Hi, the toy range needs a new lead model: a two-wheeled radio-controlled car that jumps, for children from 8 up, used on dry floors indoors. I'd like a character with a face, lit eyes and sounds. It sends video to a phone, and the picture has to show both the horizon and the floor ahead while it drives. The handset is a separate job. Plan for 100,000 a year. We assemble in our own hall at hand stations, so the moving units should be closed and testable before they go into the body.

It should jump at least half a metre high and be ready for the next jump within 5 seconds, and it should last 5,000 jumps. Reckon with 100 N on each wheel when it lands. On the flat I want 6 km/h, and 20 minutes of play from a single 3.7 V lithium cell that charges from USB. The child should be able to switch between a narrow and a wide stance by hand, without tools, moving each wheel out by at least 20 mm. In the narrow stance it has to fit the gift box: 160 mm wide, 165 mm long, 130 mm high. Keep it under 240 g, because it will land on feet and furniture.

It must pass the toy rules, EN 71 and IEC 62115. The cost aim is 14 dollars ex works including the camera, so every motor, sensor and tool has to earn its place. How you make it and who supplies the bought parts is up to you.

**Design reasoning**

**What half a metre asks**

Lifting 240 g by 0.5 m takes 0.24 × 9.81 × 0.5 = 1.2 J. Forward speed, the foot's own mass and friction take more, so I store 1.9 J.

Two music-wire springs do this, 9 mm outside, of 1 mm wire with 17 active coils. Each has a rate of 80,000 × 1⁴ / (8 × 8³ × 17) = 1.15 N/mm. Fitted 10 mm short and drawn in another 32 mm, the pair goes from 23 N to 96 N: 60 N mean × 0.032 m = 1.9 J. Wound, the wire sees about 1,160 MPa. That suits some 10,000 jumps, not endless life, and keeps the springs short.

**Where the foot goes**

The jump slide, from the cylinders' front to the back of the pad, is 119 mm long. Upright it leaves 11 mm of the allowed 130 mm for roof, camera and ground clearance, and the car jumps straight up. Lying fore and aft it fits, with the foot behind the body.

The foot then also serves as the third support. The car stands on two 115 mm tyres and a rubber pad 86 mm behind the axle, about 28 degrees nose up. A balancing car would need fast control and would have to catch itself after each landing. Drawing the foot in by 32 mm raises the nose to 56 degrees, which aims the jump up and forward. The camera is tilted 20 degrees down to make up for most of the driving angle.

**Winding and letting go with one motor**

A cam with a roller on a 16.5 mm throw catches a hook, draws the foot in over half a turn and slips off just past dead centre. A latch with an actuator of its own could hold the wound state, but the aim of 14 dollars decides against it.

The alternative is a rack and a gear with missing teeth. It needs slightly less torque (96 N × 10.2 mm = 0.98 N m), but its last tooth lets go of 96 N at its tip on every shot. Here a hardened steel roller leaves the edge of a spring-steel plate cast into the aluminium link, and the torque has fallen almost to nothing by then.

The cam's peak is 75 N × 15 mm = 1.1 N m without friction, and I allow 1.5 N m greased. A brushed 050 motor stalls at 6.8 mN m. Through four stages (4.8 × 5.2 × 5.6 × 4.4 = 615) at 0.9 each, that gives 2.7 N m, or about 2.2 N m on a sagging cell.

The last gear carries 1,500 / 17.6 = 85 N. At module 0.8 and 6.5 mm face its teeth see about 47 MPa, and about 69 MPa in a stall at 2.2 N m. At module 0.5 with the same tooth count it would be 2.6 times that, too much for moulded teeth. The last three wheels are glass-filled.

Springs, cam and motor all pull on one PA6 frame, so the shells carry none of the winding force. The frame splits in the plane of the rods, so both halves mould without slides. Two 8 mm TPU buffers end the stroke and take a shot that finds no floor.

**Two wheel drives from one set of tools**

Each wheel has its own N20 motor, and steering is by speed difference. The ratio is 3.2 × 3.4 × 3.6 = 39, which gives 383 rpm or 8.3 km/h without load. At 6 km/h, 28 % of the 40 mN m stall torque is left, or 0.39 N of thrust from both wheels.

Two stages would need a 63-tooth wheel 25 mm across; three stages fit a room 16.2 mm high. Acetal gears run against nylon ones. All axes lie in the seam of the case, so they are laid in from above. The right drive is the left one turned over, so one case, one lid and one set of gears serve both sides.

**A wheel that turns inside out**

Sliding each hub along a longer shaft leaves at least 20 mm of shaft standing out per side in the narrow stance: 153 + 40 = 193 mm, over the 160 mm limit.

Instead the rim hangs on a three-armed polypropylene spider. It is moulded flat, 3.4 mm too long in each arm, and sprung into the rim as a dish. A push of some 9 N (an estimate) turns the dish inside out and moves the rim 26 mm. An arm 0.75 mm thick on a 46 mm bow has a surface strain of about 0.8 % on average.

The wide stance sets the shaft. The tyre's centre is then 23.2 mm outboard of the outer bush's middle, so 100 N there puts 123 N on the inner bush and about 500 MPa in the shaft's 3 mm section beside the gear. The shaft is therefore headed from boron steel and hardened.

**Skin**

At 100,000 a year the body is injection moulded in ABS, with walls of about 1 mm. Upper and lower shells meet at axle height and draw straight up and down, and their vents open along the draw. The eye openings, nose seat and cheek intakes look forward and would need slides in either shell, so the face is a third moulding drawn forward. Ribs in the outriggers fit round the gear cases and share the landing load with the screws. A separate skid takes the scrapes and closes the cell's bay.

**Cell, board and leads**

The cell is a 250 mAh pouch. Twenty minutes allows an average of 0.75 A. Its 25 C rating gives 6.25 A, against 3.2 A for a jump motor stalled at 3.7 V. The wheels stand while the jump winds.

One board carries radio, motion sensor, motor drivers and charger. No lead crosses a moving joint. Only the two wheel motors' plugs are alike. The leads from the upper shell share one plug and have a slack turn, so the shell can lie beside the open body.

**Building and opening it**

The jump unit and both wheel drives are greased units that can be run on the bench. The drives are closed; on the jump unit only the gears are. The cell and skid go into the lower shell first, then the jump unit, the drives, the board, the face and the finished top. The wheels come last, with one screw each. Changing the cell means taking off the skid, and also the top to reach its plug, with the wheels set wide to clear the top's front screws.

**Check against the brief**

The sleeve and lid called for below are not yet in the model that follows; both hold up its release.

- *Jump of 0.5 m:* to be tested. On a floor that the pad grips, 1.9 × sin² 56° / (0.209 × 9.81) = 0.64 m, or 0.55 m at the full 240 g, less what friction and the foot's mass take.
- *Next jump within 5 s:* to be tested. A cam turn takes 2.5 s without load, an estimated 3 to 4 s loaded.
- *5,000 jumps:* to be tested. The springs are sized for 10,000; the hook's edge is the other wear point.
- *100 N per wheel:* to be tested. With the wheel out, the polypropylene hub would see more than 30 MPa at the outer end of an 8.2 mm hexagon, about its yield stress. The hexagon is therefore 12.2 mm long, which widens the car by 8 mm. The load then acts 15.3 mm outboard of its middle, and the hub sees 6 × 1,530 / (5 × 12.2²) + 100 / (5 × 12.2) = 14 MPa. The 0.75 mm arms are not yet worked out for 100 N; if they buckle or the dish flips, they need a new shape, since thicker arms would be strained more in the snap. Once they give way, the skid strikes.
- *6 km/h:* to be tested. At that speed 0.39 N of thrust is there to overcome all drag, the sliding pad's included. At the friction of 0.67 that the jump needs, a pad load of 0.58 N takes it all, so that load must be worked out and, if need be, weight moved forward.
- *20 minutes:* to be tested. At 6 km/h on full thrust the wheels draw 2 × 0.28 A, camera and controller 0.26 A: 18 minutes. Frequent jumping shortens it. Unless the measured drag is lower, the cell must be larger.
- *3.7 V cell, USB charging:* met at the car, through a 5 V barrel socket; a USB-A lead with a 2.5 × 0.7 mm plug comes in the box.
- *Stance:* met on paper, 26 mm per wheel, by hand; the push it takes is still to be measured. The arms stay strained by up to 1.2 %, and by 3.7 % in the snap, so creep and fatigue may call for a new arm shape and must be tried first.
- *Size, narrow:* met as drawn, 153 × 149 × 115 mm over hub screws, pad and tyres. That leaves 7 mm of width.
- *Mass under 240 g:* to be weighed. The goal is 181 g; I estimate 209 g, and the sleeve and lid come on top.
- *Picture:* to be tested with the chosen lens. Its axis points 8 degrees above level while driving, and the lip of its recess cuts the view about 4 degrees below level. The floor then shows only from some 1.5 m ahead. The shell in front of the lip lies almost in the same line, so the camera must sit higher or further forward to bring it nearer.
- *Dry indoor floors:* to be tested. To push off at 56 degrees the pad needs a friction of 1 / tan 56° = 0.67, and its rubber must be chosen for that. The gears are enclosed, but nothing is sealed.
- *Face, lit eyes, sounds, video to a phone:* met, with two LEDs, a 20 mm speaker and a Wi-Fi camera.
- *Closed, testable units:* met for the wheel drives. Missed for the jump unit: it can be tested on its own, but its cam and link lie open on top. It needs a lid, for which room under the board has to be worked out.
- *EN 71 and IEC 62115:* missed as drawn, for want of a sleeve on the foot; the rest is to be tested. The gap between foot and jump frame closes from 33 mm to 1 mm with only limits on the motor's current and running time, and a watch on the nose's rise, as a guard. This is the likeliest failure. A stiff sleeve on the foot must keep fingers out of the gap and the pad's way. It would have to slide 32 mm into the body, where mount posts and gear housing now stand, so the jump unit must be laid out anew round it; its weight costs height.
- *14 dollars:* not costed; parts, tools and hand work at 100,000 a year must be priced before release. Brushed motors without encoders, shared drive tools and the single-motor release serve it; 58 screws work against it.

One more trade-off and one more hazard remain. The wound state is not held, so the driver cannot wait and aim. And the car cannot tell a hand from the floor. So the controller breaks off the wind unless the motion sensor sees the nose rise with it, as it does when the car stands on tyres and pad. A hand can imitate that, and held cars must be tested; how soon the rise must show is set in the same trials.

design.py (build123d, millimetres) builds the pieces and their assembly, and ends with product, the parts list, where each made piece names the folder of its shop programs. Its other words: bodies: what moves as one, the first standing still; joins: how the copies of a body hold; joints: a tree, each at 0 in the pose drawn; after: joints that move first; holds_by: the pair that keeps a setting, or hand, or load; stops: copies that meet at the end of a range; couples: gears, screws, belts and cables; followers: pushed along until they touch; rolls: how it runs on the floor; springs: their two ends; cables: drawn only; order: each copy with the way it comes from, and how far; show: about six seconds of the product at work; along: threaded on before the wire is fixed; flexes: a piece that bends as the hinge; yearly: how many are made in a year; spec: the ratings, loads, sizes and flows of such a product; drives: what moves each axis. Part 1 of 4:

FILE: design.py
"""Two-wheeled jumping RC car with a camera. X runs along the axle, the face looks toward -Y. Sizes of the body count from the middle of the axle."""
import functools
import math
from bisect import bisect
from itertools import accumulate

from build123d import *


DRAFT, PIN_DRAFT, SHUT_DRAFT = 1, 0.6, 3  # the last where steel shuts on steel
WALL, RIB, INSIDE_R = 0.95, 1.1, 0.6  # ABS; the radius rounds the corners that a landing strikes
CASE_WALL, DRIVE_WALL, PAN_WALL = 0.8, 0.7, 0.65  # nylon: jump frame, wheel gear cases, gear pan
SEAM, SLOT_PLAY = 0.1, 0.5
GATE_DIMPLE = (1.8, 0.4)  # it sinks the gate's stub in the face of a gear
SIDES = (1, -1)  # left, right

# Tapping screws for plastics: clearance hole, pilot hole, boss, well for the head
SMALL_HOLE, SMALL_PILOT, SMALL_BOSS, SMALL_WELL = 1.9, 1.35, 3.6, 3.7  # 1.7 x 5
LARGE_HOLE, LARGE_PILOT, LARGE_BOSS = 2.2, 1.6, 4  # 2 x 6
PILOT_DEPTH, CORED_DEPTH = 5.6, 13  # the pilots of tall posts go on down, to core them out

# Wheel, about its own middle, +Z outboard
TYRE_D, TYRE_W, TYRE_CROWN = 115, 20, 1.2
AXLE_Z = TYRE_D / 2
TRACK = 114
FLANGE_R, FLANGE_T = 51.7, 0.9
BARREL_R, BARREL_T, BARREL_FLARE, RIM_SEAM = 45.6, {1: 0.9, -1: 1}, 0.2, 2.5  # the tyre's seat; walls of the outer and the inner half
WINDOWS, WINDOW_R, WINDOW_SIZE = 18, 48.3, (3.2, 6.6)
SPOKES = 3
RIM_BOSS_R, RIM_BOSS_D, RIM_BOSS_ANGLES, RIM_BOSS_END = 42.9, 5.4, (-21, 21, 60), 6.8
RIM_HOLE, RIM_PILOT, RIM_WELL, RIM_SCREW_Z = 1.6, 1.1, 3.2, 0.2  # 1.4 x 5 tapping screws
RIM_SPIGOT_D, RIM_SPIGOT_H, RIM_RIB_R = 3, 0.7, 43.7
HINGE_R, HINGE_Z, HINGE_D, HINGE_W = 40, 1, 2.5, 19
SPIDER_Z, SPIDER_T, SPIDER_FLAT_R, SPIDER_WAIST_R, SPOKE_WAIST = 14, 0.75, 8, 12.5, (19, 6)
FINGER_W, FINGER_T, FINGER_GAP, FINGER_ROOT, CLIP_MOUTH = 5.4, 1, 1.4, 4.2, 55  # the fingers end at this angle each side of the arm's line, which leaves 2.1 between their tips
SPOKE_SLOT = [(14.5, 2.3), (23.5, 1.5), (32.5, 2.5)]  # along the arm, half width
HUB_DISC_D, HUB_DISC_H, HUB_SLEEVE_D, HUB_END, HUB_SCREW_Z = 22, 0.65, 8.4, 4.6, 17.9
HUB_SLOT_R, HUB_SLOT_W, HUB_SLOT_ANGLE = 6, 2.2, 24
HUB_TOP, TRACK_TRAVEL = SPIDER_Z + SPIDER_T / 2 + HUB_DISC_H, 2 * (SPIDER_Z - HINGE_Z)
WHEEL_ANGLE = {1: -22, -1: -76}

# Skin, level by level: z, half width, front, rear, y of the widest line, fullness in front and behind (2 is an ellipse)
FACE = [(18, 41.5, -45.3, 12, -5, 2.2, 2), (8, 42, -46.7, 12, -5, 2.2, 2), (-3, 41.2, -46.2, 12, -5, 2.2, 2), (-11, 40, -44.7, 12, -5, 2.15, 2),
        (-19, 38, -41.6, 12, -5, 2.2, 2), (-25, 35, -37.6, 12, -5, 2.3, 2), (-30, 30, -32.2, 12, -5, 2.4, 2), (-34, 23, -25, 12, -5, 2.4, 2)]
BELLY = [(3, 39.6, -45, 50.5, 0, 3, 3.2), (-10, 38.6, -43, 49, 0, 3, 3.1), (-20, 36.5, -39.5, 45.5, 0, 2.9, 2.9), (-27, 32.5, -34.5, 40, 0, 2.8, 2.8),
         (-32, 25.5, -27, 33, 0, 2.6, 2.6), (-35.5, 11, -10, 21, 3, 2.4, 2.4)]
# The helmet's skin is a B-spline over these levels; an eighth number says how far a level sags toward its front
HELMET = [(-3, 39.8, -45.7, 50.5, -3, 2.6, 3.3, 0), (8, 39.6, -45.6, 50.2, -3, 2.6, 3.3, 0), (19, 39.3, -45.3, 49, -2, 2.2, 3, 3), (29, 35.6, -43.8, 46.5, 0, 1.8, 2.7, 6.5),  # its rear, inside the tyres
          (36, 29.8, -41.2, 43, 1, 1.85, 2.6, 8), (38.4, 22.5, -36, 39.5, 2, 1.95, 2.7, 9), (44, 18.7, -29.5, 35, 3, 2.05, 2.7, 8.4), (48.8, 12.6, -19, 27.5, 4, 2, 2.4, 3.6),
          (49.9, 5, -4.5, 16, 5, 2, 2, 0.9), (50.1, 1.5, 2, 8, 5, 2, 2, 0)]
SHOULDER = [(10, 41.2, -2, 39, 18, 2.6, 2.6), (18, 40.6, -1.5, 38.5, 18, 2.6, 2.6), (27, 38.2, 0, 37.5, 18, 2.6, 2.6), (34, 34.6, 2, 35.5, 18, 2.6, 2.6),
            (39, 29, 5.5, 31.5, 18, 2.6, 2.6), (41.5, 16, 11, 25, 18, 2.6, 2.6)]
OUTRIGGER = [(30, -18, 39, 14.5), (46, -17, 38.5, 13.7), (54, -16, 28.5, 12.5), (58.7, -13.4, 12.5, 8.9)]  # x, front, rear, half height
OUTRIGGER_LEAN = 0.25
FACE_EDGE = [(-60, 16.1), (-24.3, 12.5), (-23.6, 0), (-24.7, -20.2), (-29, -21), (-30.5, -26), (-31.5, -45), (-60, -45)]  # seam, seen from the side

# Face; outlines are x, z of the left half, in runs from corner to corner
FACE_WALL, GROOVE_DEPTH = 1.15, 0.4
EYE = [[(27.2, -2.6), (21.6, -5.5), (16.7, -8.9), (13.7, -13.2), (13, -19.1)], [(13, -19.1), (16, -16.7), (20, -13.1), (23.8, -9.6), (25.2, -7.6), (26.1, -5.4), (27.2, -2.6)]]
BROW = [[(10.3, -7), (12.4, -5.8), (14.3, -5.4), (14.8, -6.3), (13.8, -8), (12.1, -9.6)], [(12.1, -9.6), (10.3, -7)]]
EYE_BACK = [(28.6, -1), (9.2, -4.2), (9.2, -7.3), (11.6, -12), (11.6, -21), (13.4, -21), (26.3, -9)]
EYE_T, LAMP_AT, LAMP_SEAT_Y, LAMP_D, LAMP_SHANK = 1.4, (18.7, -10.3), -35.4, 3, 2.66  # T-1 lamp
NOSTRIL = [(10.3, -22.6), (11.2, -24.7), (8.8, -24.7)]
MIC_SLOT_Z, MIC_SLOT = -4.1, (2.6, 1)
TEMPLE_WINDOW = [(30.8, 11.6), (33.3, 11.4), (33.3, 8.5), (31, 7.8)]
TEMPLE_RECESS = [(29.4, 7.4), (29.4, 11.2), (30.1, 12.1), (34.9, 12.1), (35.2, 9.8), (31, 7.1)]
TEMPLE_GROOVE_AT, TEMPLE_GROOVE_PITCH, TEMPLE_GROOVE, TEMPLE_GROOVE_ANGLE = (21.8, 6), 2.6, (5.6, 1.4), 79
TEMPLE_STRIP, TEMPLE_STRIP_H, DIMPLE_AT, DIMPLE_D = (-25.7, -1), 0.5, (16.8, 0.5), 0.9  # strip: front, lower end
TEMPLE_LINE = [(20.1, -0.7), (28.1, 0.7), (31.5, 6.7), (36.6, 5.7), (36.6, 5.2), (31.8, 6.1), (28.4, 0.2), (20.1, -1.2)]
INTAKE_FRONT = [(15, -20), (35, -20), (41, -8.9), (41, -7.1), (38.6, -3), (24, -3), (24, -9)]
INTAKE_REAR = [(15, -20.5), (35.6, -20.5), (41.8, -7.9), (41.8, -6.1), (39.2, 2), (24, -1), (24, -9)]
INTAKE_Y, INTAKE_LIP, INTAKE_FLOOR = (-38, -23), [(10, -37.7), (45, -33.9), (45, -45), (10, -45)], -25.9
INTAKE_CELLS = [[(20, -4), (37.7, -4), (39.5, -8), (37.9, -11.2), (20, -11.2)], [(13, -12.5), (37.3, -12.5), (34.2, -18.8), (13, -18.8)]]
NOSE_AT, NOSE_TILT, NOSE_D, NOSE_CONE = (0, -41.7, -15.2), 22, 20, 25
NOSE_FACE, NOSE_BACK, NOSE_SPIGOT = 0.6, -0.5, -1.6  # heights on the nose's axis
NOSE_SEGMENTS, NOSE_SEGMENT_R, NOSE_SEGMENT_H, NOSE_GAP = 16, 7.7, 1.3, 0.4
NOSE_RING, NOSE_RING_H, NOSE_GROOVE = (3.6, 4.6), 0.4, (0.4, 0.3)  # ring: inner and outer radius; groove: width, depth
LENS_D, LENS_TOP, LENS_EYE_D, LENS_FLANGE_D = 5.8, 0.4, 2.2, 9.2
FACE_TAB, FACE_TAB_Z, FACE_TAB_W = (32.4, -21.4), -8.2, 3.8

# Upper shell and dome
BROW_PANEL, BROW_PANEL_H = [(-6.9, 15), (6.9, 15), (4.9, 19.5), (-4.9, 19.5)], 0.5
BROW_NOTCHES = [(3.6, -43.3, 21), (3.1, -42.1, 23.6)]  # half width, back, floor
FOREHEAD_TOP = [[(11.5, 12), (11.5, 17.6)], [(11.5, 17.6), (13.7, 21.6), (18, 25.5), (24, 28.3), (36, 28.6)], [(36, 28.6), (45, 28.6)], [(45, 28.6), (45, 12)], [(45, 12), (11.5, 12)]]  # seen from the front
FOREHEAD_SIDE = [[(22.3, -46), (25, -36), (28.8, -26), (32.4, -14), (35.4, 0)], [(35.4, 0), (5, 0)], [(5, 0), (5, -46)], [(5, -46), (22.3, -46)]]  # seen from above
FOREHEAD_H, FOREHEAD_RIB, FOREHEAD_RIB_H = 0.4, [(12.2, 12), (12.4, 17), (33, 15.4), (36.4, 12)], 0.7
# Outlines seen from above: the left half, in runs from corner to corner
DOME_PLAN = [[(0, -35), (7, -32.6), (13.6, -24.9)], [(13.6, -24.9), (11.9, -22.5)], [(11.9, -22.5), (14.6, -17), (16.5, -10), (17.3, -2), (16.4, 5.5)], [(16.4, 5.5), (11.5, 7.3), (6, 8)], [(6, 8), (0, 8)]]
COLLAR_PLAN = [[(0, -37.8), (8.5, -35), (16.6, -25.2)], [(16.6, -25.2), (15.4, -21.8)], [(15.4, -21.8), (17.6, -15.5), (19.2, -8), (19.8, 0), (19.4, 9)], [(19.4, 9), (10, 11), (0, 11.5)]]
COLLAR_H, DOME_LEDGE = 0.5, 1.3
DOME_HALF, (DOME_BACK_HALF, DOME_BACK) = DOME_PLAN[2][3][0], DOME_PLAN[-1][0]
HOOD = [(9, 51.4, 14, 50.3), (18, 51, 13.4, 49.9), (27, 48.6, 11.8, 47.6), (35, 43.6, 9.2, 42.8), (41, 36, 6, 35.5)]  # the raised back behind the dome: y, top, half width and height of its edges
HOOD_FOOT, HOOD_LEAN = 33, 42
SHOULDER_VENTS, SHOULDER_VENT_W, SHOULDER_VENT_X, SHOULDER_VENT_Z = (11, 18, 25), 2.2, 30.5, 25
ROOF_SLOT = (19, 12, 16, 42)  # x, from y, to y, floor
OUTRIGGER_PAD_X, OUTRIGGER_PAD = (43, 53), [(-17.8, -1), (-15, 10.5), (-12, 10.5), (-12, -1)]
OUTRIGGER_NOTCH_X, OUTRIGGER_NOTCHES = (47.8, 52), [(-15.7, 4.6), (-15, 7.3)]  # back, floor
OUTRIGGER_WINDOW = (45, 48.4, -4.5)
DOME_WALL, DOME_PANEL, DOME_PANEL_DEPTH = 1.2, [(5.5, -15.5), (10, 6), (-10, 6), (-5.5, -15.5)], 0.25
CAMERA_RECESS = [[(0, -21.8), (3, -22.1), (5.2, -23.1), (6.1, -25), (6.7, -28.5), (7.3, -34)], [(7.3, -34), (0, -34)]]
CAMERA_RAMP = ((-32.3, 33), 20)  # its lip, and its slope
CAMERA_AT, CAMERA_TILT, CAMERA_LENS_D = (0, -24.7, 38), 20, 4.2  # tilted down, since the car drives with its nose 28 degrees up
DOME_SCREWS, DOME_SEAT = [(12.4, -5.5), (-12.4, -5.5)], 38.2
BRIDGE_TOP, FENCE_H, FENCE_T = 41.5, 2, 0.8  # the bridge under the dome, which carries switch and socket
POWER_SWITCH, POWER_KNOB, POWER_KNOB_H, POWER_THROW = (8.6, 4.4, 4.7), 2, 3, 2
CHARGE_SOCKET, CHARGE_NECK, CHARGE_PLUG_D = (5, 5, 7), (4, 1.8), 2.6  # 2.5 x 0.7 barrel plug
POWER_SWITCH_AT, CHARGE_SOCKET_AT = (0, -5.5, BRIDGE_TOP + POWER_SWITCH[2]), (0, 2.4, BRIDGE_TOP + CHARGE_SOCKET[2])
SPEAKER_AT, SPEAKER_D, SPEAKER_H = (0, 22, 42.6), 20, 3.5
REAR_WINDOW_X, REAR_WINDOW_Z, LINK_WINDOW, PAD_WINDOW = 21, (-9, 1), (5.3, 11), (5.8, -17)

# Lower shell and skid
CHEEK_VENTS, CHEEK_VENT_W, CHEEK_VENT_TOP = [((26.5, -22), 36), ((28.3, -16), 50), ((29, -8), 52), ((29, 0), 52), ((28.5, 8), 52)], 1.5, -20.5  # inner end, heading
CHEEK_RIB, CHEEK_GROOVE = (20.5, -28.7, -25.3), (21.7, -27.4, -26.6)  # inner end, front, rear
CHIN_TAB = (5, -28.8)
SKID_W, SKID_Y, SKID_TOP, SKID_EDGE, SKID_CROWN = 27.5, (-23, 2, 29.5), -31.4, 1.5, 1.6  # front, widest, rear
SKID_SOLE = [(-25, -34.2), (-14.5, -36.1), (-4, -38.7), (8, -41.3), (19, -42.5), (32, -42.1)]
SKID_SCREWS, SKID_GROOVES = [(8.2, -14.5), (-8.2, -14.5), (0, 23)], [(-7.7, 10), (-3.7, 11), (0.8, 9)]  # grooves: y, length
FLOOR_Z = SKID_TOP + RIB
SKID_WALL, SKID_RIB = 1.2, (14, -35.4)  # rib: y, top
CELL, CELL_Y, CELL_PLAY, CELL_TAPE = (20.5, 27.5, 7), 2.8, 0.4, (15, 15, 0.5)  # 702025 pouch with its protection board; built in
CRADLE_W, CRADLE_Z, CRADLE_WALL = 15, -25.8, 1.3  # the strap over the cell's bay, and its underside
CELL_Z = CRADLE_Z - CELL_TAPE[2] - CELL[2]

# Wheel drive, left
PINION, SHIFT, PRESSURE_ANGLE, THINNING = 10, 0.35, 20, 0.045
DRIVE_MODULE, DRIVE_TEETH = 0.4, (32, 34, 36)
DRIVE_RATIO = math.prod(teeth / PINION for teeth in DRIVE_TEETH)
DRIVE_Y = [sum(DRIVE_MODULE * (PINION + teeth) / 2 for teeth in DRIVE_TEETH[k:]) for k in range(4)]  # motor, first, second, output
DRIVE_ROOM_X, DRIVE_ROOM_Y, DRIVE_ROOM_Z, DRIVE_ROOM_BEVEL = (42.7, 51.7), (-8.1, 25.3), 8.1, 4.5
DRIVE_LEVELS = [(43, 45), (45.4, 47.4), (47.9, 51.4)]
DRIVE_PIN_D, DRIVE_PIN_L, GEAR_PLAY, GEAR_HUB_D, GEAR_WEB, DRIVE_GATE_R = 1.5, 12, 0.1, 3.3, 1.1, (2.7, 1.2)
WHEEL_MOTOR, WHEEL_MOTOR_X, WHEEL_MOTOR_SHAFT, WHEEL_MOTOR_TAGS = (12, 10, 15), 41.6, 1, 4  # N20 can
ARMATURE = 0.6  # its diameter over the can's flats
CASE_X, CASE_TOP = (WHEEL_MOTOR_X, DRIVE_ROOM_X[1] + 0.7), DRIVE_ROOM_Z + DRIVE_WALL
SNOUT_R, SNOUT_X, SPIGOT_D, COLLAR_D, COLLAR_WALL, COLLAR_FLANGE_D = 7, (56.1, 61.5, 65.9), 12.1, 10.6, 0.8, 15.2
CRUSH_RIB, CRUSH_ANGLE, CRUSH, BUSH_GRIP = 1.2, 28, 0.045, 0.05
SADDLE_Y, SADDLE_Z, SADDLE_W = (-2.5, 7.5), 5.8, 1.25
INNER_BUSH, OUTER_BUSH, INNER_BUSH_X, OUTER_BUSH_X = (2.5, 5, 2), (4, 6.5, 3), 40, 58.3  # bore, outside, length
SHAFT_PLAY, SHAFT_KNURL_D, SHAFT_GRIP, SHAFT_HEX, SHAFT_HEX_L = 0.1, 3, 0.1, 5, 12.2  # long enough for the polypropylene hub when the wheel is out
CLIP, CLIP_X = (1.9, 4.5, 0.5), 39.3  # DIN 6799 1.9: groove, outside, thickness
PINION_BORE = 0.95  # of the motor's knurled shaft
TAP_DEPTH, DRILL_DEPTH = 3.6, 4.4  # M2
CASE_SCREWS, CASE_EAR = [(46.2, -11), (39.2, 14)], 1.2
SHELL_SCREWS, SHELL_LUG = [(51.5, -11.4), (44.4, 32.7)], 6.5

# Jump unit
ROD_X, ROD_Z, ROD_D, ROD_WEB, SLIDE_PLAY = 16, -4, 6, 1.9, 0.25
FRAME_REAR, CYLINDER_D, END_WALL, YOKE_T, YOKE_HALF = 49, 9.8, 2, 1.2, 4.9
SPRING_D, SPRING_WIRE, SPRING_COILS, SPRING_FREE, SPRING_FITTED, SPRING_SEAT = 9, 1, 17, 65.5, 55.5, -23.5  # the pair pushes 23 N out and 96 N wound, and gives 1.9 J
SEAT_T, SEAT_SPIGOT, SEAT_PIN = 1.4, (6.4, 2), (1.5, 12)
SEAT_PIN_Y = SPRING_SEAT - SEAT_T - SEAT_PIN[0] / 2
SEAT_PINS = [(s * ROD_X, SEAT_PIN_Y) for s in SIDES]
PISTON_Y, PISTON_T, BUFFER_T, BUFFER_D = SPRING_SEAT + SPRING_FITTED, 2.5, 8, 9.2
CYLINDER_FRONT, CYLINDER_END = SEAT_PIN_Y - 2.3, PISTON_Y + PISTON_T + BUFFER_T
CAM_AT, CAM_THROW, CAM_Z, CAM_T, CAM_HUB_D, CAM_TIP_D, CAM_PARKED = (0, 17), 16.5, 2.2, 2.6, 9.4, 6, 90
CAM_TOP = CAM_Z + CAM_T
CAM_SHAFT_D, CAM_HEX, CAM_SQUARE, CAM_SQUARE_L, CAM_RELIEF = 5, 5, 3.5, 8.4, {1: 2.5, -1: 4}
CAM_COLLAR, CAM_RIVET, WASHER = (7.2, 0.8), (6.6, 0.5), (2.2, 5, 0.3)  # ISO 7089 M2
CAM_CUP_D, CAM_CUP_Z, CAM_CUP_PLAY, CAM_JOURNAL_END = 8, (-21, -23.6), 0.2, -23.2  # the cam gear's bearing in the pan: bore, mouth and floor
CAM_GATE_R, CAM_SEAT = 3.7, CAM_Z - CAM_COLLAR[1] - 0.2
ROLLER, ROLLER_PLAY, ROLLER_PIN_HEAD, ROLLER_PIN_SHANK, ROLLER_PIN_RIVET = (3.5, 6, 2.8), 0.1, (5, 0.6), 2.5, (3.3, 0.4)  # roller: bore, outside, length
HOOK_GAP, HOOK_T, HOOK_X, HOOK_PLATE_T, HOOK_TABS = 1, 3.2, (-1, 18), 0.6, (4, 13)
HOOK_Y = CAM_AT[1] + CAM_THROW - ROLLER[1] / 2 - HOOK_GAP
STROKE = 2 * CAM_THROW - HOOK_GAP
JUMP_STAGES = [(0.4, 48), (0.4, 52), (0.5, 56), (0.8, 44)]  # module, teeth of the wheel
JUMP_RATIO = math.prod(teeth / PINION for _, teeth in JUMP_STAGES)
JUMP_LEVELS = [(-13, -11), (-16, -13.5), (-21.4, -18), (-17.5, -11)]
JUMP_PINS, PIN_GRIP = [(1.5, 12, -18.6), (1.5, 16, -23.4), (2, 18, -23.4)], 0.05  # diameter, length, lower end
JUMP_MOTOR_AT, JUMP_MOTOR, JUMP_MOTOR_Z, JUMP_MOTOR_SHAFT, JUMP_MOTOR_TAGS = (0, -24), (15.5, 12, 27), -9.4, 1.5, 6  # 050 can
JUMP_FIRST_ANGLE, JUMP_THIRD_ANGLE = 16, -117
PAN_TOP, PAN_FLOOR, PAN_MARGIN, PAN_PILOT = -10.6, -21.9, 0.7, 1
PAN_SCREWS, FRAME_SCREWS, FRAME_PEGS = [(0, -33), (0, 39.2), (-28.4, 0)], [(0, -5.5), (0, 29)], [(7, -7), (-7.5, 33)]
SPINE_X, SPINE_T, SPINE_FRONT = 2.3, 1.1, -8.5
RAIL_RIB_Y, GUIDE_RIB_Y, GUIDE_RIB_TOP = (-3.7, -2.5), (47.4, 48.6), -0.2  # across the cover
BASE_RIBS = (0, 90, 180)  # headings from the cam
FRONT_WINDOW, COVER_WINDOWS, SPRING_WINDOWS, BUFFER_WINDOW = (-15.5, -10.5), [(-1.5, 15), (19, 30.5)], [(-21, -14), (-0.5, 14), (20, 31)], (35.5, 41.5)  # from y, to y
MOUNT_SCREWS, MOUNT_PAD = [(26.3, -11.5), (-26.3, -11.5), (8.2, 44.5), (-8.2, 44.5)], 1.2
LINK_W, LINK_TAIL_W, LINK_Z, LINK_T, LINK_EYE_D, BRIDGE_Z, BRIDGE_Y = 7, 5.2, CAM_TOP + 0.5, 3, 8, 8.7, (37.3, 44)
LINK_SWING = (-0.15, 3)  # near the end of the wind: from the rail to the fork
LINK_FREE, LINK_FREE_TRAVEL = CAM_PARKED + 150, 30.3  # the cam's angle from which the link may swing, and how far the foot is then drawn in
FORK_Y, FORK_T, RAIL_Z, RAIL, RAIL_SCREWS = 41, 1.2, 9.2, (6, 1.5), [(-6.6, -4.6), (-6.6, 39)]
LIP_W, LIP_T, LIP_Z, LIP_Y, LIP_ROOT_R = 5, 1.1, BRIDGE_Z + LINK_T + 0.3, (-5.5, 40), 0.3  # the rail's lip, which still covers the link when that has swung to the fork
FOOT_Y, FOOT_Z, FOOT_X, FOOT_WALL, SOCKET_DEPTH, ROD_SCREW_L = 82, (-8.5, 0.4), 20.4, 1.2, 7, 10
TOWER_Y, TOWER_D, TOWER_SPIGOT, PAD_Z, PAD_POST, PAD_CORE, PAD_T = 86, 7.2, 4, -13.8, 7.2, 3.6, 1.5
LIMIT_SWITCH, LIMIT_SWITCH_AT, LIMIT_PITCH, LEAF_L, LEAF_PRESSED, LEAF_SWING = (5, 3, 4), (14.5, -8.6, 5.3), 3, 9.5, 2, 20
LEAF_REACH = HOOK_Y - HOOK_T - STROKE + LEAF_PRESSED - LIMIT_SWITCH_AT[1]

# Main board
BOARD, BOARD_AT, BOARD_CORNER, BOARD_HOLES, BOARD_HOLE = (48, 46, 0.8), (0, 10, 18), 2, (42, 39), 2
BOARD_SCREWS = [(a * BOARD_HOLES[0] / 2, BOARD_AT[1] + b * BOARD_HOLES[1] / 2) for a in SIDES for b in SIDES]
XH, PICO = (2.5, 4.9, 5.75, 9.8, 1.1), (1.25, 3, 3.2, 5.5, 0.7)  # JST XH and Molex PicoBlade, mated: pitch, length beyond the end poles, depth, height, diameter of a lead
PLUGS = {"cell": (XH, 3, 17.5, -0.8, 90), "jump motor": (XH, 2, 0, -8.5, 0), "left motor": (PICO, 2, 21, 22.5, 90), "right motor": (PICO, 2, -21, 22.5, 90),  # series, poles, x, y, angle
         "limit switch": (PICO, 3, 14.5, -10, 0), "eyes": (PICO, 4, -11, -10, 0), "top": (PICO, 8, 16.75, 16, 0)}  # only the two wheel motors' plugs are alike
LOOP_AT, LOOP_Z = (-2, 16), (34.5, 28)  # the slack turn of the leads from the upper shell, which lets it lie beside the body


def third_corner(a, to_a, b, to_b):
    """The place at these distances from a and b, to the right of the way from a to b."""
    way = Vector(b) - Vector(a)
    along = (to_a**2 - to_b**2 + way.length**2) / (2 * way.length)
    place = Vector(a) + way.normalized() * along + Vector(way.Y, -way.X).normalized() * math.sqrt(to_a**2 - along**2)
    return place.X, place.Y


def polar(radius, angle, about=(0, 0)):
    return about[0] + radius * math.cos(math.radians(angle)), about[1] + radius * math.sin(math.radians(angle))


def heading_of(start, end):
    return math.degrees(math.atan2(end[1] - start[1], end[0] - start[0]))


JUMP_CENTRES = [module * (PINION + teeth) / 2 for module, teeth in JUMP_STAGES]
JUMP_THIRD = polar(JUMP_CENTRES[3], JUMP_THIRD_ANGLE, CAM_AT)
JUMP_FIRST = polar(JUMP_CENTRES[0], JUMP_FIRST_ANGLE, JUMP_MOTOR_AT)
JUMP_AXES = [JUMP_MOTOR_AT, JUMP_FIRST, third_corner(JUMP_THIRD, JUMP_CENTRES[2], JUMP_FIRST, JUMP_CENTRES[1]), JUMP_THIRD, CAM_AT]
JUMP_ROOMS = [4.5] + [module * (teeth / 2 + 1 - SHIFT) + PAN_MARGIN for module, teeth in JUMP_STAGES]
CUT = Mode.SUBTRACT


# ---------------------------------------------------------------- features


def slope(height, draft=DRAFT):
    return abs(height) * math.tan(math.radians(draft))


def grown(points, by):
    """A polygon with each side moved out."""
    corners = [Vector(point) for point in points]
    sides = list(zip(corners, corners[1:] + corners[:1]))
    turn = math.copysign(1, sum(a.cross(b).Z for a, b in sides))
    outward = [(b - a).cross(Vector(0, 0, turn)).normalized() for a, b in sides]
    return [c + (m + n) * (by / (1 + m.dot(n))) for c, m, n in zip(corners, outward[-1:] + outward, outward)]


def prism(points, z0, z1, draft=DRAFT):
    """A polygon at z0, drawn to z1; its sides lean in by the draft."""
    corners, top = ([c + Vector(0, 0, z) for c in grown(points, by)] for z, by in ((z0, 0), (z1, -slope(z1 - z0, draft))))
    sides = [[corners[k - 1], corners[k], top[k], top[k - 1]] for k in range(len(top))]
    return Solid(Shell([Face(Wire.make_polygon(loop)) for loop in (corners, top, *sides)])).fix()


def symmetric(half):
    """The runs of a whole outline from those of its left half, which starts and ends on the middle line."""
    first, *middle, last = half
    flipped = lambda run: [(-x, y) for x, y in run[::-1]]
    return [flipped(first)[:-1] + first, *middle, last + flipped(last)[1:], *(flipped(run) for run in middle[::-1])]


def curved_prism(runs, z0, z1, draft=DRAFT, grow=0):
    """An outline of splines at z0, larger all round by grow, drawn to z1; its sides lean in by the draft."""
    starts, wires = [0, *accumulate(len(run) - 1 for run in runs)], []
    for z, by in ((z0, grow), (z1, grow - slope(z1 - z0, draft))):
        points = [c + Vector(0, 0, z) for c in grown([point for run in runs for point in run[:-1]], by)]
        wires.append(Wire([Edge.make_spline((points + points[:1])[a:b + 1], parameters=[0, *accumulate(map(math.dist, run, run[1:]))]) for run, a, b in zip(runs, starts, starts[1:])]))
    return Solid.make_loft(wires, ruled=True)


def front_curved(runs, y0, y1, draft=0, grow=0):
    """An outline of splines in x, z at y0, drawn to y1."""
    return curved_prism(runs, -y0, -y1, draft, grow).transform_shape(Plane.XZ.reverse_transform)


def block(x0, x1, y0, y1, z0, z1, draft=DRAFT):
    return prism([(x0, y0), (x1, y0), (x1, y1), (x0, y1)], z0, z1, draft)


def front_prism(points, y0, y1, draft=0):
    """A polygon of x, z at y0, drawn to y1."""
    return prism(points, -y0, -y1, draft).transform_shape(Plane.XZ.reverse_transform)


def side_prism(points, x0=-70, x1=70):
    """A polygon of y, z, drawn along the axle."""
    return prism(points, x0, x1, 0).transform_shape(Plane.YZ.reverse_transform)


def boss(d, z0, z1, draft=PIN_DRAFT, at=(0, 0)):
    """A round post or hole, d across at z0, that narrows toward z1."""
    plane = Plane((*at, z0), x_dir=(0.8, 0.6, 0), z_dir=(0, 0, z1 - z0))
    return Solid.make_cone(d / 2, d / 2 - slope(z1 - z0, draft), abs(z1 - z0), plane) if draft else Solid.make_cylinder(d / 2, abs(z1 - z0), plane)


def slotted(d, play, heading, z0, z1, at):
    """A hole for a pin that is drawn out by the play along the heading."""
    with BuildPart() as hole:
        with BuildSketch(Plane.XY.offset(z0)):
            with Locations(at):
                SlotOverall(d + play, d, rotation=heading)
        extrude(amount=z1 - z0)
    return hole.part


def lead_in(d, mouth, toward, size=0.3, at=(0, 0)):
    """The chamfer at the mouth of a bore."""
    return boss(d + 2 * size, mouth, mouth + math.copysign(size + 0.1, toward - mouth), 45, at)


def rod(d, start, end):
    way = Vector(end) - Vector(start)
    return Solid.make_cylinder(d / 2, way.length, Plane(start, x_dir=(0, 0, 1) if abs(way.Z) < 1e-6 else (1, 0, 0), z_dir=way))


def half_pipe(d, x, y0, y1, side, draft=DRAFT):
    """The upper or lower half of a cylinder along the slide, its ends drafted."""
    return (rod(d, (x, y0 - 1, ROD_Z), (x, y1 + 1, ROD_Z)) & block(x - d, x + d, y0, y1, ROD_Z, ROD_Z + side * d, draft)).solid()


def both(*shapes):
    """Each shape and its mirror image on the other side of the body."""
    return [twin for shape in shapes for twin in (shape, shape.mirror(Plane.YZ))]


def moved(shape, x=0, y=0, z=0):
    return shape.translate((x, y, z))


def teeth_face(module, count, shift, z):
    """Involute teeth with round roots at height z, the first on +X."""
    angle = math.radians(PRESSURE_ANGLE)
    pitch = module * count / 2
    base, root, tip = pitch * math.cos(angle), pitch + module * (shift - 1.25), pitch + module * (shift + (0.85 if shift > 0 else 1))
    low = root + 0.27 * module
    foot = max(base, low)

    def half(radius):
        flank = math.acos(min(base / radius, 1))
        return math.degrees((module * (math.pi / 2 + 2 * shift * math.tan(angle)) - THINNING) / (2 * pitch) + math.tan(angle) - angle - math.tan(flank) + flank)

    edges = []
    for k in range(count):
        spot = lambda radius, side, tooth=k: (*polar(radius, 360 * tooth / count + side * half(radius)), z)
        up, down = ([spot(radius, side) for radius in (foot, (foot + tip) / 2, tip)] for side in (-1, 1))
        edges += [Edge.make_three_point_arc(*up), Edge.make_line(up[2], down[2]), Edge.make_three_point_arc(*down[::-1])]
        ends = [spot(low, 1), spot(low, -1, k + 1)] if foot > low + 0.05 else [down[0], spot(foot, -1, k + 1)]
        edges.append(Edge.make_three_point_arc(ends[0], spot(root, 0, k + 0.5), ends[1]))
        if foot > low + 0.05:
            edges += [Edge.make_line(down[0], ends[0]), Edge.make_line(ends[1], spot(foot, -1, k + 1))]
    return Face(Wire(edges))


def teeth(module, count, z0, z1):
    return Solid.extrude(teeth_face(module, count, SHIFT if count == PINION else -SHIFT, z0), (0, 0, z1 - z0))


def mesh_angles(axes, counts):
    """How each gear of a train is turned so that it meshes, counted back from the last."""
    angles = [0]
    for pinion, wheel, count in reversed(list(zip(axes, axes[1:], counts))):
        way = heading_of(wheel, pinion)
        angles.insert(0, way + 180 + 180 / PINION - (angles[0] - way) * count / PINION)
    return angles


# ---------------------------------------------------------------- skin


def evened(levels, count=13):
    """Levels at even steps, on curves through the given ones that never overshoot them."""
    steps = [math.hypot(b[0] - a[0], max(abs(v - u) for u, v in zip(a[1:4], b[1:4]))) for a, b in zip(levels, levels[1:])]
    rates = [[(v - u) / h for u, v in zip(a, b)] for a, b, h in zip(levels, levels[1:], steps)]
    slopes = [rates[0], *([2 * p * q / (p + q) if p * q > 0 else 0 for p, q in zip(a, b)] for a, b in zip(rates, rates[1:])), rates[-1]]
    count, out = min(count, 2 * len(levels) - 1), []
    for i in range(count):
        s, k = i * sum(steps) / (count - 1), 0
        while k < len(steps) - 1 and s > steps[k]:
            s, k = s - steps[k], k + 1
        t, h = s / steps[k], steps[k]
        out.append([(1 + 2 * t) * (1 - t) ** 2 * a + t * (1 - t) ** 2 * h * p + t * t * (3 - 2 * t) * b + t * t * (t - 1) * h * q
                    for a, b, p, q in zip(levels[k], levels[k + 1], slopes[k], slopes[k + 1])])
    return out


def blended(levels):
    """Levels on the cubic B-spline of the given ones: one at each, and one between each two."""
    ends = [[2 * a - b for a, b in zip(end, inner)] for end, inner in (levels[:2], levels[:-3:-1])]
    rows, out = [ends[0], *levels, ends[1]], []
    for k in range(len(levels)):
        out.append([(a + 4 * b + c) / 6 for a, b, c in zip(*rows[k:k + 3])])
        if k < len(levels) - 1:
            out.append([(a + 23 * (b + c) + d) / 48 for a, b, c, d in zip(*rows[k:k + 4])])
    return out


def ring(z, half, front, rear, widest, full_front, full_rear, sag=0):
    """24 points round one level."""
    points = []
    for way, depth, power in ((1, rear - widest, full_rear), (-1, front - widest, full_front)):
        turns = [k * math.pi / 200 for k in range(201)]
        fine = [Vector(way * half * math.copysign(abs(math.cos(t)) ** (2 / power), math.cos(t)), widest + depth * abs(math.sin(t)) ** (2 / power), z) for t in turns]
        run = [0, *accumulate((b - a).length for a, b in zip(fine, fine[1:]))]
        for k in range(12):
            i = bisect(run, s := run[-1] * k / 12) - 1
            points.append(fine[i] + (fine[i + 1] - fine[i]) * ((s - run[i]) / (run[i + 1] - run[i])))
    return [p - Vector(0, 0, sag * (min(p.Y - widest, 0) / (front - widest)) ** 2) for p in points]


def normals_of(rings, k):
    points, below, above = rings[k], rings[max(k - 1, 0)], rings[min(k + 1, len(rings) - 1)]
    up = math.copysign(1, rings[-1][0].Z - rings[0][0].Z)
    return [((points[(i + 1) % 24] - points[i - 1]).cross(above[i] - below[i]) * up).normalized() for i in range(24)]


def sunk(rings, k, wall):
    """Ring k moved in by the wall, square to the surface, and kept level."""
    normals = normals_of(rings, k)
    drop = wall * (math.copysign(1, rings[-1][0].Z - rings[0][0].Z) if k == len(rings) - 1 else sum(n.Z for n in normals) / 24)
    return [p - Vector(n.X, n.Y) * ((wall - drop * n.Z) / (1 - n.Z**2)) - Vector(0, 0, drop) for p, n in zip(rings[k], normals)]


def lofted(rings):
    wires = []
    for points in rings:
        halves = []
        for way, half in ((1, points[:13]), (-1, points[12:] + points[:1])):
            step = way * (half[1] - half[0]).length
            halves.append(Edge.make_spline(half, [Vector(0, step), Vector(0, -step)], parameters=list(range(13)), scale=False))
        wires.append(Wire(halves))
    return Solid.make_loft(wires)


def stack(levels, wall=0):
    """A smooth body through its levels; with a wall, the room inside it."""
    rings = [ring(*level) for level in evened(levels)]
    return lofted([sunk(rings, k, wall) for k in range(len(rings))] if wall else rings)


@functools.cache
def helmet(grow=0):
    """The one skin of upper shell and dome, larger all round by grow."""
    rings = [ring(*level) for level in blended(HELMET)]
    between = [[p + n * grow for p, n in zip(rings[k], normals_of(rings, k))] for k in range(1, len(rings) - 1)]
    return lofted([sunk(rings, 0, -grow), *between, sunk(rings, len(rings) - 1, -grow)])


def outrigger(wall=0, deck=1.05):
    rows = [(x - wall * (k == len(OUTRIGGER) - 1) - wall * 0.3 * (k > 0), front + wall * 1.05, rear - wall * (1.1, 1.4, 2.5, 2.6)[k], high - wall * deck) for k, (x, front, rear, high) in enumerate(OUTRIGGER)]
    tip = rows[-1][0] - 0.2
    draft = front_prism([(tip, 0), (tip - slope(20), 20), (tip + 5, 20), (tip + 5, -20), (tip - slope(20), -20)], -30, 50)
    return Solid.make_loft([Wire.make_polygon([(x, front, 0), (x, front + OUTRIGGER_LEAN * high, high), (x, rear - OUTRIGGER_LEAN * high, high), (x, rear, 0),
                                               (x, rear - OUTRIGGER_LEAN * high, -high), (x, front + OUTRIGGER_LEAN * high, -high)]) for x, front, rear, high in rows], ruled=True) - draft


def well(at, d, z0, z1):
    """A screw well in an outrigger, open toward the nearer edge."""
    x, y = at
    return boss(d, z0, z1, -DRAFT, at).fuse(block(x - d / 2 + 0.3, x + d / 2 - 0.3, y, y + math.copysign(9, y), z0, z1, -DRAFT)).clean()


def snout_hole():
    return rod(2 * (SNOUT_R + SEAM), (OUTRIGGER[2][0] + 1, 0, 0), (OUTRIGGER[3][0] + 3, 0, 0))


def saddles(side):
    """Ribs in an outrigger, notched for the gear case; they take the wheel's landing."""
    x0, x1 = CASE_X[0] - SEAM, CASE_X[1] + 0.2 + SEAM
    notch = block(x0, x1, -20, 20, 0, side * (CASE_TOP + SEAM))
    cone = Solid.make_cone(CASE_TOP + 0.3, SNOUT_R + 0.2, SNOUT_X[0] - CASE_X[1], Plane.YZ.offset(CASE_X[1]))
    flange = along_axle(COLLAR_FLANGE_D + 0.4, SNOUT_X[0] - 0.3, 61)
    return both(*(block(36.5, 60, y - SADDLE_W / 2, y + SADDLE_W / 2, side * SADDLE_Z, side * 24, -PIN_DRAFT) - notch - cone - flange for y in SADDLE_Y))


# ---------------------------------------------------------------- shells


def dome_plan(grow=0):
    """The outline of the dome, drawn upward; it widens as it rises, so that the dome drops into its collar."""
    return curved_prism(symmetric(DOME_PLAN), 22, 56, -DRAFT, grow - slope(18))


def hood(wall=0):
    """It runs out into the helmet's back; with a wall, the room inside."""
    sections = []
    for k, (y, top, half, edge) in enumerate(HOOD):
        before, after = HOOD[max(k - 1, 0)], HOOD[min(k + 1, len(HOOD) - 1)]
        drop = wall * math.hypot(1, (after[1] - before[1]) / (after[0] - before[0]))
        half, y = half - wall / 2, y + wall * (k == 0)
        foot = half + slope(edge - drop - HOOD_FOOT, HOOD_LEAN)
        lean = lambda x, z: (x, y - (k == 0) * slope(top - z, DRAFT), z)
        corners = [lean(half, edge - drop), lean(foot, HOOD_FOOT), lean(-foot, HOOD_FOOT), lean(-half, edge - drop)]
        sections.append(Wire([Edge.make_three_point_arc(corners[3], lean(0, top - drop), corners[0]), *(Edge.make_line(a, b) for a, b in zip(corners, corners[1:]))]))
    return Solid.make_loft(sections)


@functools.cache
def upper_skin():
    forehead = helmet(FOREHEAD_H) & front_curved(FOREHEAD_TOP, -50, 5) & curved_prism(FOREHEAD_SIDE, 10, 40)
    with BuildPart() as skin:
        add(helmet())
        add(helmet(COLLAR_H) & curved_prism(symmetric(COLLAR_PLAN), 22, 56, DRAFT, slope(18)))
        add(hood())
        add(both(forehead))
        add(both(helmet(FOREHEAD_RIB_H) & front_prism(FOREHEAD_RIB, -50, -10)))
        add(helmet(BROW_PANEL_H) & front_prism(BROW_PANEL, -50, -40))
        add(stack(SHOULDER))
        add(both(outrigger(), side_prism(OUTRIGGER_PAD, *OUTRIGGER_PAD_X)))
    return skin.part


def fence(at, size, grow=0):
    return pocket(at, size, 0.05 + FENCE_T + grow, BRIDGE_TOP - 0.5, BRIDGE_TOP + FENCE_H, DRAFT)


def bridge(top):
    """A bar under the switch, from side to side, and a tongue from it under the socket to the back of the collar. Each screw of the dome has a cup in it."""
    margin = FENCE_T + 0.25
    front, rear, half = POWER_SWITCH_AT[1] - POWER_SWITCH[1] / 2 - margin, POWER_SWITCH_AT[1] + POWER_SWITCH[1] / 2 + margin, CHARGE_SOCKET[0] / 2 + margin
    side, back = DOME_HALF + 0.6, DOME_BACK - 0.2
    left = [(side, front), (side, rear), (half, rear), (half, back)]
    bar = prism(left + [(-x, y) for x, y in left[::-1]], BRIDGE_TOP - WALL, top, -SHUT_DRAFT)
    return bar.fuse(*(boss(LARGE_BOSS + 2 * WALL, DOME_SEAT - WALL, BRIDGE_TOP - 0.5, -DRAFT, at) for at in DOME_SCREWS))


@functools.cache
def upper_room():
    with BuildPart() as room:
        add(helmet(-WALL))
        add(hood(WALL))
        add(stack(SHOULDER, WALL))
        add(both(outrigger(WALL)))
        add(dome_plan(SEAM + WALL) - helmet(COLLAR_H - DOME_WALL - WALL), mode=CUT)  # the ledge that the dome lies on
        add(bridge(52), mode=CUT)
        add(both(*(well(at, SMALL_WELL + 2 * WALL, SHELL_LUG, 16) for at in SHELL_SCREWS)), mode=CUT)
        add(saddles(1), mode=CUT)
        add([block(-half - WALL, half + WALL, -46, back + WALL, z - WALL, 28, -DRAFT) for half, back, z in BROW_NOTCHES], mode=CUT)  # backs the notches
        seat = SPEAKER_AT[2]
        add(boss(SPEAKER_D + 2.1, seat - 1.5, 54, -DRAFT, SPEAKER_AT[:2]) - boss(SPEAKER_D + 0.2, seat - 3, seat, at=SPEAKER_AT[:2]) - boss(SPEAKER_D - 1, seat - 1, 55, DRAFT, SPEAKER_AT[:2]), mode=CUT)
    return room.part


def dome_seat():
    """The rebate for the dome, and the window inside it. The bridge is left standing, with a fence round switch and socket and a slot for their pins."""
    parts = ((POWER_SWITCH_AT, POWER_SWITCH), (CHARGE_SOCKET_AT, CHARGE_SOCKET))
    with BuildPart() as seat:
        add(dome_plan(SEAM))
        add(block(-DOME_BACK_HALF, DOME_BACK_HALF, 0, DOME_BACK + 0.55, 48, 54, -DRAFT))  # room for the stub of the dome's gate
        add(helmet(COLLAR_H - DOME_WALL), mode=CUT)
        add(dome_plan(-DOME_LEDGE))
        add([bridge(BRIDGE_TOP), *(fence(*part) for part in parts)], mode=CUT)
        add([pocket(at, size, 0.05, BRIDGE_TOP, BRIDGE_TOP + FENCE_H + 1, -DRAFT) for at, size in parts])
        add([pocket(at, (size[0] - 1.2, 2.6), 0, BRIDGE_TOP + 1, BRIDGE_TOP - 2, DRAFT) for at, size in parts])
        add([solid for at in DOME_SCREWS for solid in (boss(LARGE_BOSS + 0.3, DOME_SEAT, BRIDGE_TOP + 1, -DRAFT, at), boss(LARGE_HOLE, DOME_SEAT - 2, DOME_SEAT + 1, 0, at))])
    return seat.part


@functools.cache
def upper_windows():
    """What is sunk or pierced from outside."""
    x, y0, y1, floor = ROOF_SLOT
    pad = OUTRIGGER_PAD[1][1]
    front, rear = SHELL_SCREWS
    return [dome_seat(),
            *(block(-half, half, -50, back, z, 28, -3) for half, back, z in BROW_NOTCHES),
            *(boss(1.4, 44, 60, 0, polar(4.5 * (k > 0), 60 * k, SPEAKER_AT)) for k in range(7)),
            *both(*(block(SHOULDER_VENT_X, 42, y - SHOULDER_VENT_W / 2, y + SHOULDER_VENT_W / 2, SHOULDER_VENT_Z, 41, -DRAFT) for y in SHOULDER_VENTS),
                  block(x, x + 4, y0, y1, floor, 55, -DRAFT),
                  *(block(*OUTRIGGER_NOTCH_X, -20, back, z, 16, -DRAFT) for back, z in OUTRIGGER_NOTCHES),
                  boss(SMALL_WELL, SHELL_LUG + WALL, 18, -DRAFT, front), well(front, SMALL_WELL + 0.3, pad - 0.2, 18), well(rear, SMALL_WELL, SHELL_LUG + WALL, 18),
                  *(boss(SMALL_HOLE, SHELL_LUG - 1, 10, 0, at) for at in SHELL_SCREWS))]


def upper_parting():
    """All that lies below the seam of the upper shell."""
    with BuildPart() as below:
        add(block(-90, 90, -90, 90, -30, 0, 0))
        add(moved(side_prism([*FACE_EDGE[:3], (FACE_EDGE[2][0], -1), (-60, -1)], -48, 48), y=SEAM, z=SEAM))
        add(block(-REAR_WINDOW_X, REAR_WINDOW_X, 42, 88, -1, REAR_WINDOW_Z[1], 3))
        add(block(-LINK_WINDOW[0] - 0.8, LINK_WINDOW[0] + 0.8, 44, 59, -1, LINK_WINDOW[1], 3))
        add(both(snout_hole()))
    return below.part


@functools.cache
def make_upper_shell():
    with BuildPart() as shell:
        add(upper_skin())
        add(upper_room(), mode=CUT)
        add(upper_parting(), mode=CUT)
        add(upper_windows(), mode=CUT)
    return shell.part

def skid_plan(grow, z0, z1, draft):
    """Square in front, half an ellipse behind."""
    front, widest, rear = SKID_Y
    outlines = []
    for z, out in ((z0, grow), (z1, grow - slope(z1 - z0, draft))):
        half = SKID_W / 2 + out
        corners = [(-half, widest, z), (-half, front - out, z), (half, front - out, z), (half, widest, z)]
        tail = Edge.make_ellipse(rear - widest + out, half, Plane((0, widest, z), x_dir=(0, 1, 0)), -90, 90)
        outlines.append(Wire([*(Edge.make_line(a, b) for a, b in zip(corners, corners[1:])), tail]))
    return Solid.make_loft(outlines, ruled=True)


@functools.cache
def lower_skin():
    belly = stack(BELLY)
    with BuildPart() as skin:
        add(belly)
        rib = moved(belly, x=0.7, z=-1) & block(CHEEK_RIB[0], 40, *CHEEK_RIB[1:], -19, -36, PIN_DRAFT)
        add(both(outrigger(), rib - (block(CHEEK_GROOVE[0], 40, *CHEEK_GROOVE[1:], -21.5, -36, -PIN_DRAFT) - moved(belly, x=0.35, z=-0.5))))
        add(moved(belly, z=-0.5) & block(-CHIN_TAB[0], CHIN_TAB[0], -33, CHIN_TAB[1], -28, -36))
    return skin.part


def cell_strap():
    """It bridges the cell's bay, which opens downward: the cell is taped under it, and the skid is its door, with 2 mm left to swell in."""
    half, top = CELL[0] / 2 + CELL_PLAY + RIB, CRADLE_Z + CRADLE_WALL
    return block(-half, half, CELL_Y - CRADLE_W, CELL_Y + CRADLE_W, FLOOR_Z - 0.5, top) & block(-20, 20, CELL_Y - CRADLE_W / 2, CELL_Y + CRADLE_W / 2, top, FLOOR_Z - 0.5, -SHUT_DRAFT)


@functools.cache
def lower_room():
    floor, seat = FLOOR_Z, ROD_Z - CASE_WALL
    x, y = FACE_TAB
    with BuildPart() as room:
        add(stack(BELLY, WALL + 0.02))
        add(both(outrigger(WALL, deck=1.15)))
        add(both(*(well(at, SMALL_WELL + 2 * WALL, -SHELL_LUG, -16) for at in SHELL_SCREWS)), mode=CUT)
        add(saddles(-1), mode=CUT)
        add(skid_plan(RIB + SEAM, floor, -37, -DRAFT), mode=CUT)
        add([boss(SMALL_BOSS, floor + 4.4, floor - 1, -DRAFT, at) for at in SKID_SCREWS], mode=CUT)
        add([boss(LARGE_BOSS, seat, -36, -PIN_DRAFT, at) - boss(LARGE_PILOT, seat + 1, seat - (CORED_DEPTH if at[1] < 0 else PILOT_DEPTH), at=at) for at in MOUNT_SCREWS], mode=CUT)
        post = boss(SMALL_BOSS, FACE_TAB_Z, -30, -PIN_DRAFT, FACE_TAB) + block(x, 39, y - 0.6, y + 0.6, FACE_TAB_Z - 0.5, -30, -PIN_DRAFT)
        add(both(post - boss(SMALL_PILOT, FACE_TAB_Z + 1, FACE_TAB_Z - PILOT_DEPTH, at=FACE_TAB)), mode=CUT)
        add([block(x - RIB / 2, x + RIB / 2, y + LARGE_PILOT, 55, REAR_WINDOW_Z[0] - 0.5, -30, -PIN_DRAFT) for x, y in MOUNT_SCREWS[2:]], mode=CUT)  # ribs that take the jump's thrust
        add(cell_strap(), mode=CUT)
    return room.part


def lower_windows():
    vents = [moved(block(0, 20, -CHEEK_VENT_W / 2, CHEEK_VENT_W / 2, CHEEK_VENT_TOP, -40, -DRAFT).rotate(Axis.Z, heading), *start) for start, heading in CHEEK_VENTS]
    return [skid_plan(SEAM, SKID_TOP, -45, -DRAFT), pocket((0, CELL_Y), CELL, CELL_PLAY, SKID_TOP - 1, CRADLE_Z, DRAFT),
            *(boss(SMALL_PILOT, SKID_TOP - 1, SKID_TOP + PILOT_DEPTH + 1, at=at) for at in SKID_SCREWS),
            *both(*vents, *(well(at, SMALL_WELL, -SHELL_LUG - WALL, -18) for at in SHELL_SCREWS), *(boss(SMALL_HOLE, 1 - SHELL_LUG, -10, 0, at) for at in SHELL_SCREWS))]


def lower_parting():
    """All that lies above the seam of the lower shell. The jump unit's rear posts stand whole in its window."""
    x0, x1, floor = OUTRIGGER_WINDOW
    with BuildPart() as above:
        add(block(-90, 90, -90, 90, 0, 30, 0))
        add(moved(side_prism([(-60, 1), (FACE_EDGE[2][0], 1), *FACE_EDGE[2:]], -48, 48), y=SEAM, z=-SEAM))
        half, sill = REAR_WINDOW_X + 0.5, REAR_WINDOW_Z[0]
        add(front_prism([(half, 1), (half - 0.4, sill + 2.8), (half - 3.4, sill), (3.4 - half, sill), (0.4 - half, sill + 2.8), (-half, 1)], 44.3, 88))
        half, low = PAD_WINDOW
        mouth = half + slope(low + 1.5, SHUT_DRAFT)
        add(front_prism([(mouth, 1), (half, low + 2.5), (half - 2.5, low), (2.5 - half, low), (-half, low + 2.5), (-mouth, 1)], 44.3, 88))
        add([boss(LARGE_BOSS + 1, ROD_Z, sill - 1, 0, at) for at in MOUNT_SCREWS[2:]], mode=CUT)
        add(both(snout_hole(), block(x0, x1, -21, -13.5, 1, floor, 3)))
    return above.part


@functools.cache
def make_lower_shell():
    with BuildPart() as shell:
        add(lower_skin())
        add(lower_room(), mode=CUT)
        add(lower_parting(), mode=CUT)
        add(lower_windows(), mode=CUT)
    return shell.part


def skid_sole(lift):
    """All that lies under the sole, raised by lift."""
    half = SKID_W / 2 + 2
    rise = SKID_CROWN * (2 * half / SKID_W) ** 2
    sections = []
    for y, z in SKID_SOLE:
        corners = [(half, y, z + lift + rise), (half, y, -50), (-half, y, -50), (-half, y, z + lift + rise)]
        sections.append(Wire([Edge.make_three_point_arc(corners[3], (0, y, z + lift), corners[0]), *(Edge.make_line(a, b) for a, b in zip(corners, corners[1:]))]))
    return Solid.make_loft(sections)


def make_skid():
    with BuildPart() as hollow:
        add(skid_plan(-WALL, SKID_TOP, -46, 2))
        add(skid_sole(SKID_WALL), mode=CUT)
        fillet(hollow.faces().filter_by(lambda f: f.normal_at().Z < -0.5)[0].edges(), INSIDE_R)
    with BuildPart() as skid:
        add(skid_plan(0, SKID_TOP, -46, 2))
        add(skid_sole(0), mode=CUT)
        sole = skid.faces().filter_by(lambda f: f.normal_at().Z < -0.5)[0]
        fillet(sole.edges().sort_by(Axis.Y)[1:], SKID_EDGE)
        y, top = SKID_RIB
        rib = block(-SKID_W, SKID_W, y - 0.45, y + 0.45, top, -46, -PIN_DRAFT)  # from wall to wall, where a hard landing strikes
        add(hollow.part - rib - [boss(SMALL_WELL + 2 * WALL, SKID_TOP, -46, -DRAFT, at) for at in SKID_SCREWS], mode=CUT)
        with Locations(SKID_SCREWS):
            add([boss(SMALL_WELL, SKID_TOP - WALL, -46, -DRAFT), boss(SMALL_HOLE, SKID_TOP, -36, 0)], mode=CUT)
        add([block(-length / 2, length / 2, y - 0.7, y + 0.7, -30, -46, 0) & skid_sole(GROOVE_DEPTH) for y, length in SKID_GROOVES], mode=CUT)
    return skid.part


NOSE = Pos(NOSE_AT) * Rot(90 + NOSE_TILT, 0, 0)


@functools.cache
def face_skin():
    bare = stack(FACE)
    x, z = TEMPLE_GROOVE_AT
    high, wide = TEMPLE_GROOVE
    lean = high / 2 / math.tan(math.radians(TEMPLE_GROOVE_ANGLE))
    with BuildSketch(Plane.XZ.offset(50)) as marks:
        with Locations([(x + k * TEMPLE_GROOVE_PITCH, z) for k in range(3)]):
            Polygon(*((a * wide / 2 + b * lean, b * high / 2) for a, b in ((-1, -1), (1, -1), (1, 1), (-1, 1))), align=None)
        with Locations(DIMPLE_AT):
            Circle(DIMPLE_D / 2)
        for outline in (TEMPLE_LINE, TEMPLE_RECESS):
            with BuildLine():
                Polyline(outline, close=True)
            make_face()
    grooves = [Solid.extrude(face, (0, 28, 0)) - moved(bare, y=GROOVE_DEPTH) for face in marks.sketch.faces()]
    strip = moved(bare, x=TEMPLE_STRIP_H) & front_prism([(30, TEMPLE_STRIP[1]), (45, TEMPLE_STRIP[1]), (45, 16), (30, 16)], -23, TEMPLE_STRIP[0])
    with BuildPart() as intake:
        add(Solid.make_loft([Wire.make_polygon([(u, y, v) for u, v in outline]) for outline, y in zip((INTAKE_FRONT, INTAKE_REAR), INTAKE_Y)], ruled=True))
        add([prism(INTAKE_LIP, -30, 10, 0), *(front_prism(cell, INTAKE_Y[0], INTAKE_FLOOR, 1.5) for cell in INTAKE_CELLS)], mode=CUT)
    with BuildPart() as skin:
        add(bare)
        add(both(*grooves), mode=CUT)
        add(both(intake.part, strip))
    return skin.part


def face_tab():
    x, y = FACE_TAB
    return front_prism([(x + a * FACE_TAB_W / 2, FACE_TAB_Z + b) for a, b in ((-1, 0), (1, 0), (1, WALL), (-1, WALL))], y + 2.2, -36, -PIN_DRAFT)


@functools.cache
def face_room():
    return stack(FACE, FACE_WALL)


def face_windows():
    slot = Solid.extrude((Plane.XZ.offset(50) * Pos(0, MIC_SLOT_Z) * face_of_slot(*MIC_SLOT)), (0, 10, 0))
    seat = NOSE * Solid.make_cone(NOSE_D / 2 - slope(3, NOSE_CONE), NOSE_D / 2 + slope(6, NOSE_CONE), 9, Plane.XY.offset(-3))
    return [slot, seat, *both(front_curved(EYE, -50, -33), front_curved(BROW, -50, -40), front_prism(NOSTRIL, -50, -33), front_prism(TEMPLE_WINDOW, -50, -27.5))]


def face_of_slot(length, width):
    with BuildSketch() as slot:
        SlotOverall(length, width)
    return slot.sketch.face()


def face_parting():
    """All that lies behind the edge of the face."""
    return side_prism([*FACE_EDGE[:-1], (FACE_EDGE[-2][0], -60), (20, -60), (20, 40), (FACE_EDGE[0][0] - 10, 40), (FACE_EDGE[0][0] - 10, FACE_EDGE[0][1] + 1)])


def face_tab_holes():
    return both(boss(SMALL_HOLE, FACE_TAB_Z - 0.6, 45, 0, FACE_TAB))


@functools.cache
def make_face_shell():
    with BuildPart() as face:
        add(face_skin())
        add(face_room(), mode=CUT)
        add(face_parting(), mode=CUT)
        add(face_windows(), mode=CUT)
        add(both(face_tab() & moved(face_room(), y=-0.6)))
        add(face_tab_holes(), mode=CUT)
    return face.part


def lamp_socket():
    radius = LAMP_D / 2 + 0.05
    with BuildPart() as socket:
        with BuildSketch(Plane.XZ):
            with BuildLine():
                Polyline((0, LAMP_SHANK + radius), (0, 0), (radius + slope(LAMP_SHANK), 0), (radius, LAMP_SHANK))
                RadiusArc((0, LAMP_SHANK + radius), (radius, LAMP_SHANK), radius)
            make_face()
        revolve(axis=Axis.Z)
    return socket.part


@functools.cache
def make_left_eye():
    """Both lenses stand flush with the face on one plate. The lamp shines through the tinted lens from a blind socket."""
    room, seat = face_room(), Plane.XZ.offset(-LAMP_SEAT_Y)
    with BuildPart() as eye:
        add(moved(room, y=0.05) & front_prism(EYE_BACK, -50, -30))
        add([stack(FACE) & front_curved(outline, -50, -30, grow=-SEAM) for outline in (EYE, BROW)])
        add(moved(room, y=EYE_T), mode=CUT)
        add(seat * boss(LAMP_D + 2.4, 0, 7, -PIN_DRAFT, LAMP_AT) & moved(room, y=0.6))
        add(seat * Pos(LAMP_AT) * lamp_socket(), mode=CUT)
    return eye.part


def make_right_eye():
    with BuildPart() as eye:
        add(make_left_eye())
        mirror(about=Plane.YZ, mode=Mode.REPLACE)
    return eye.part
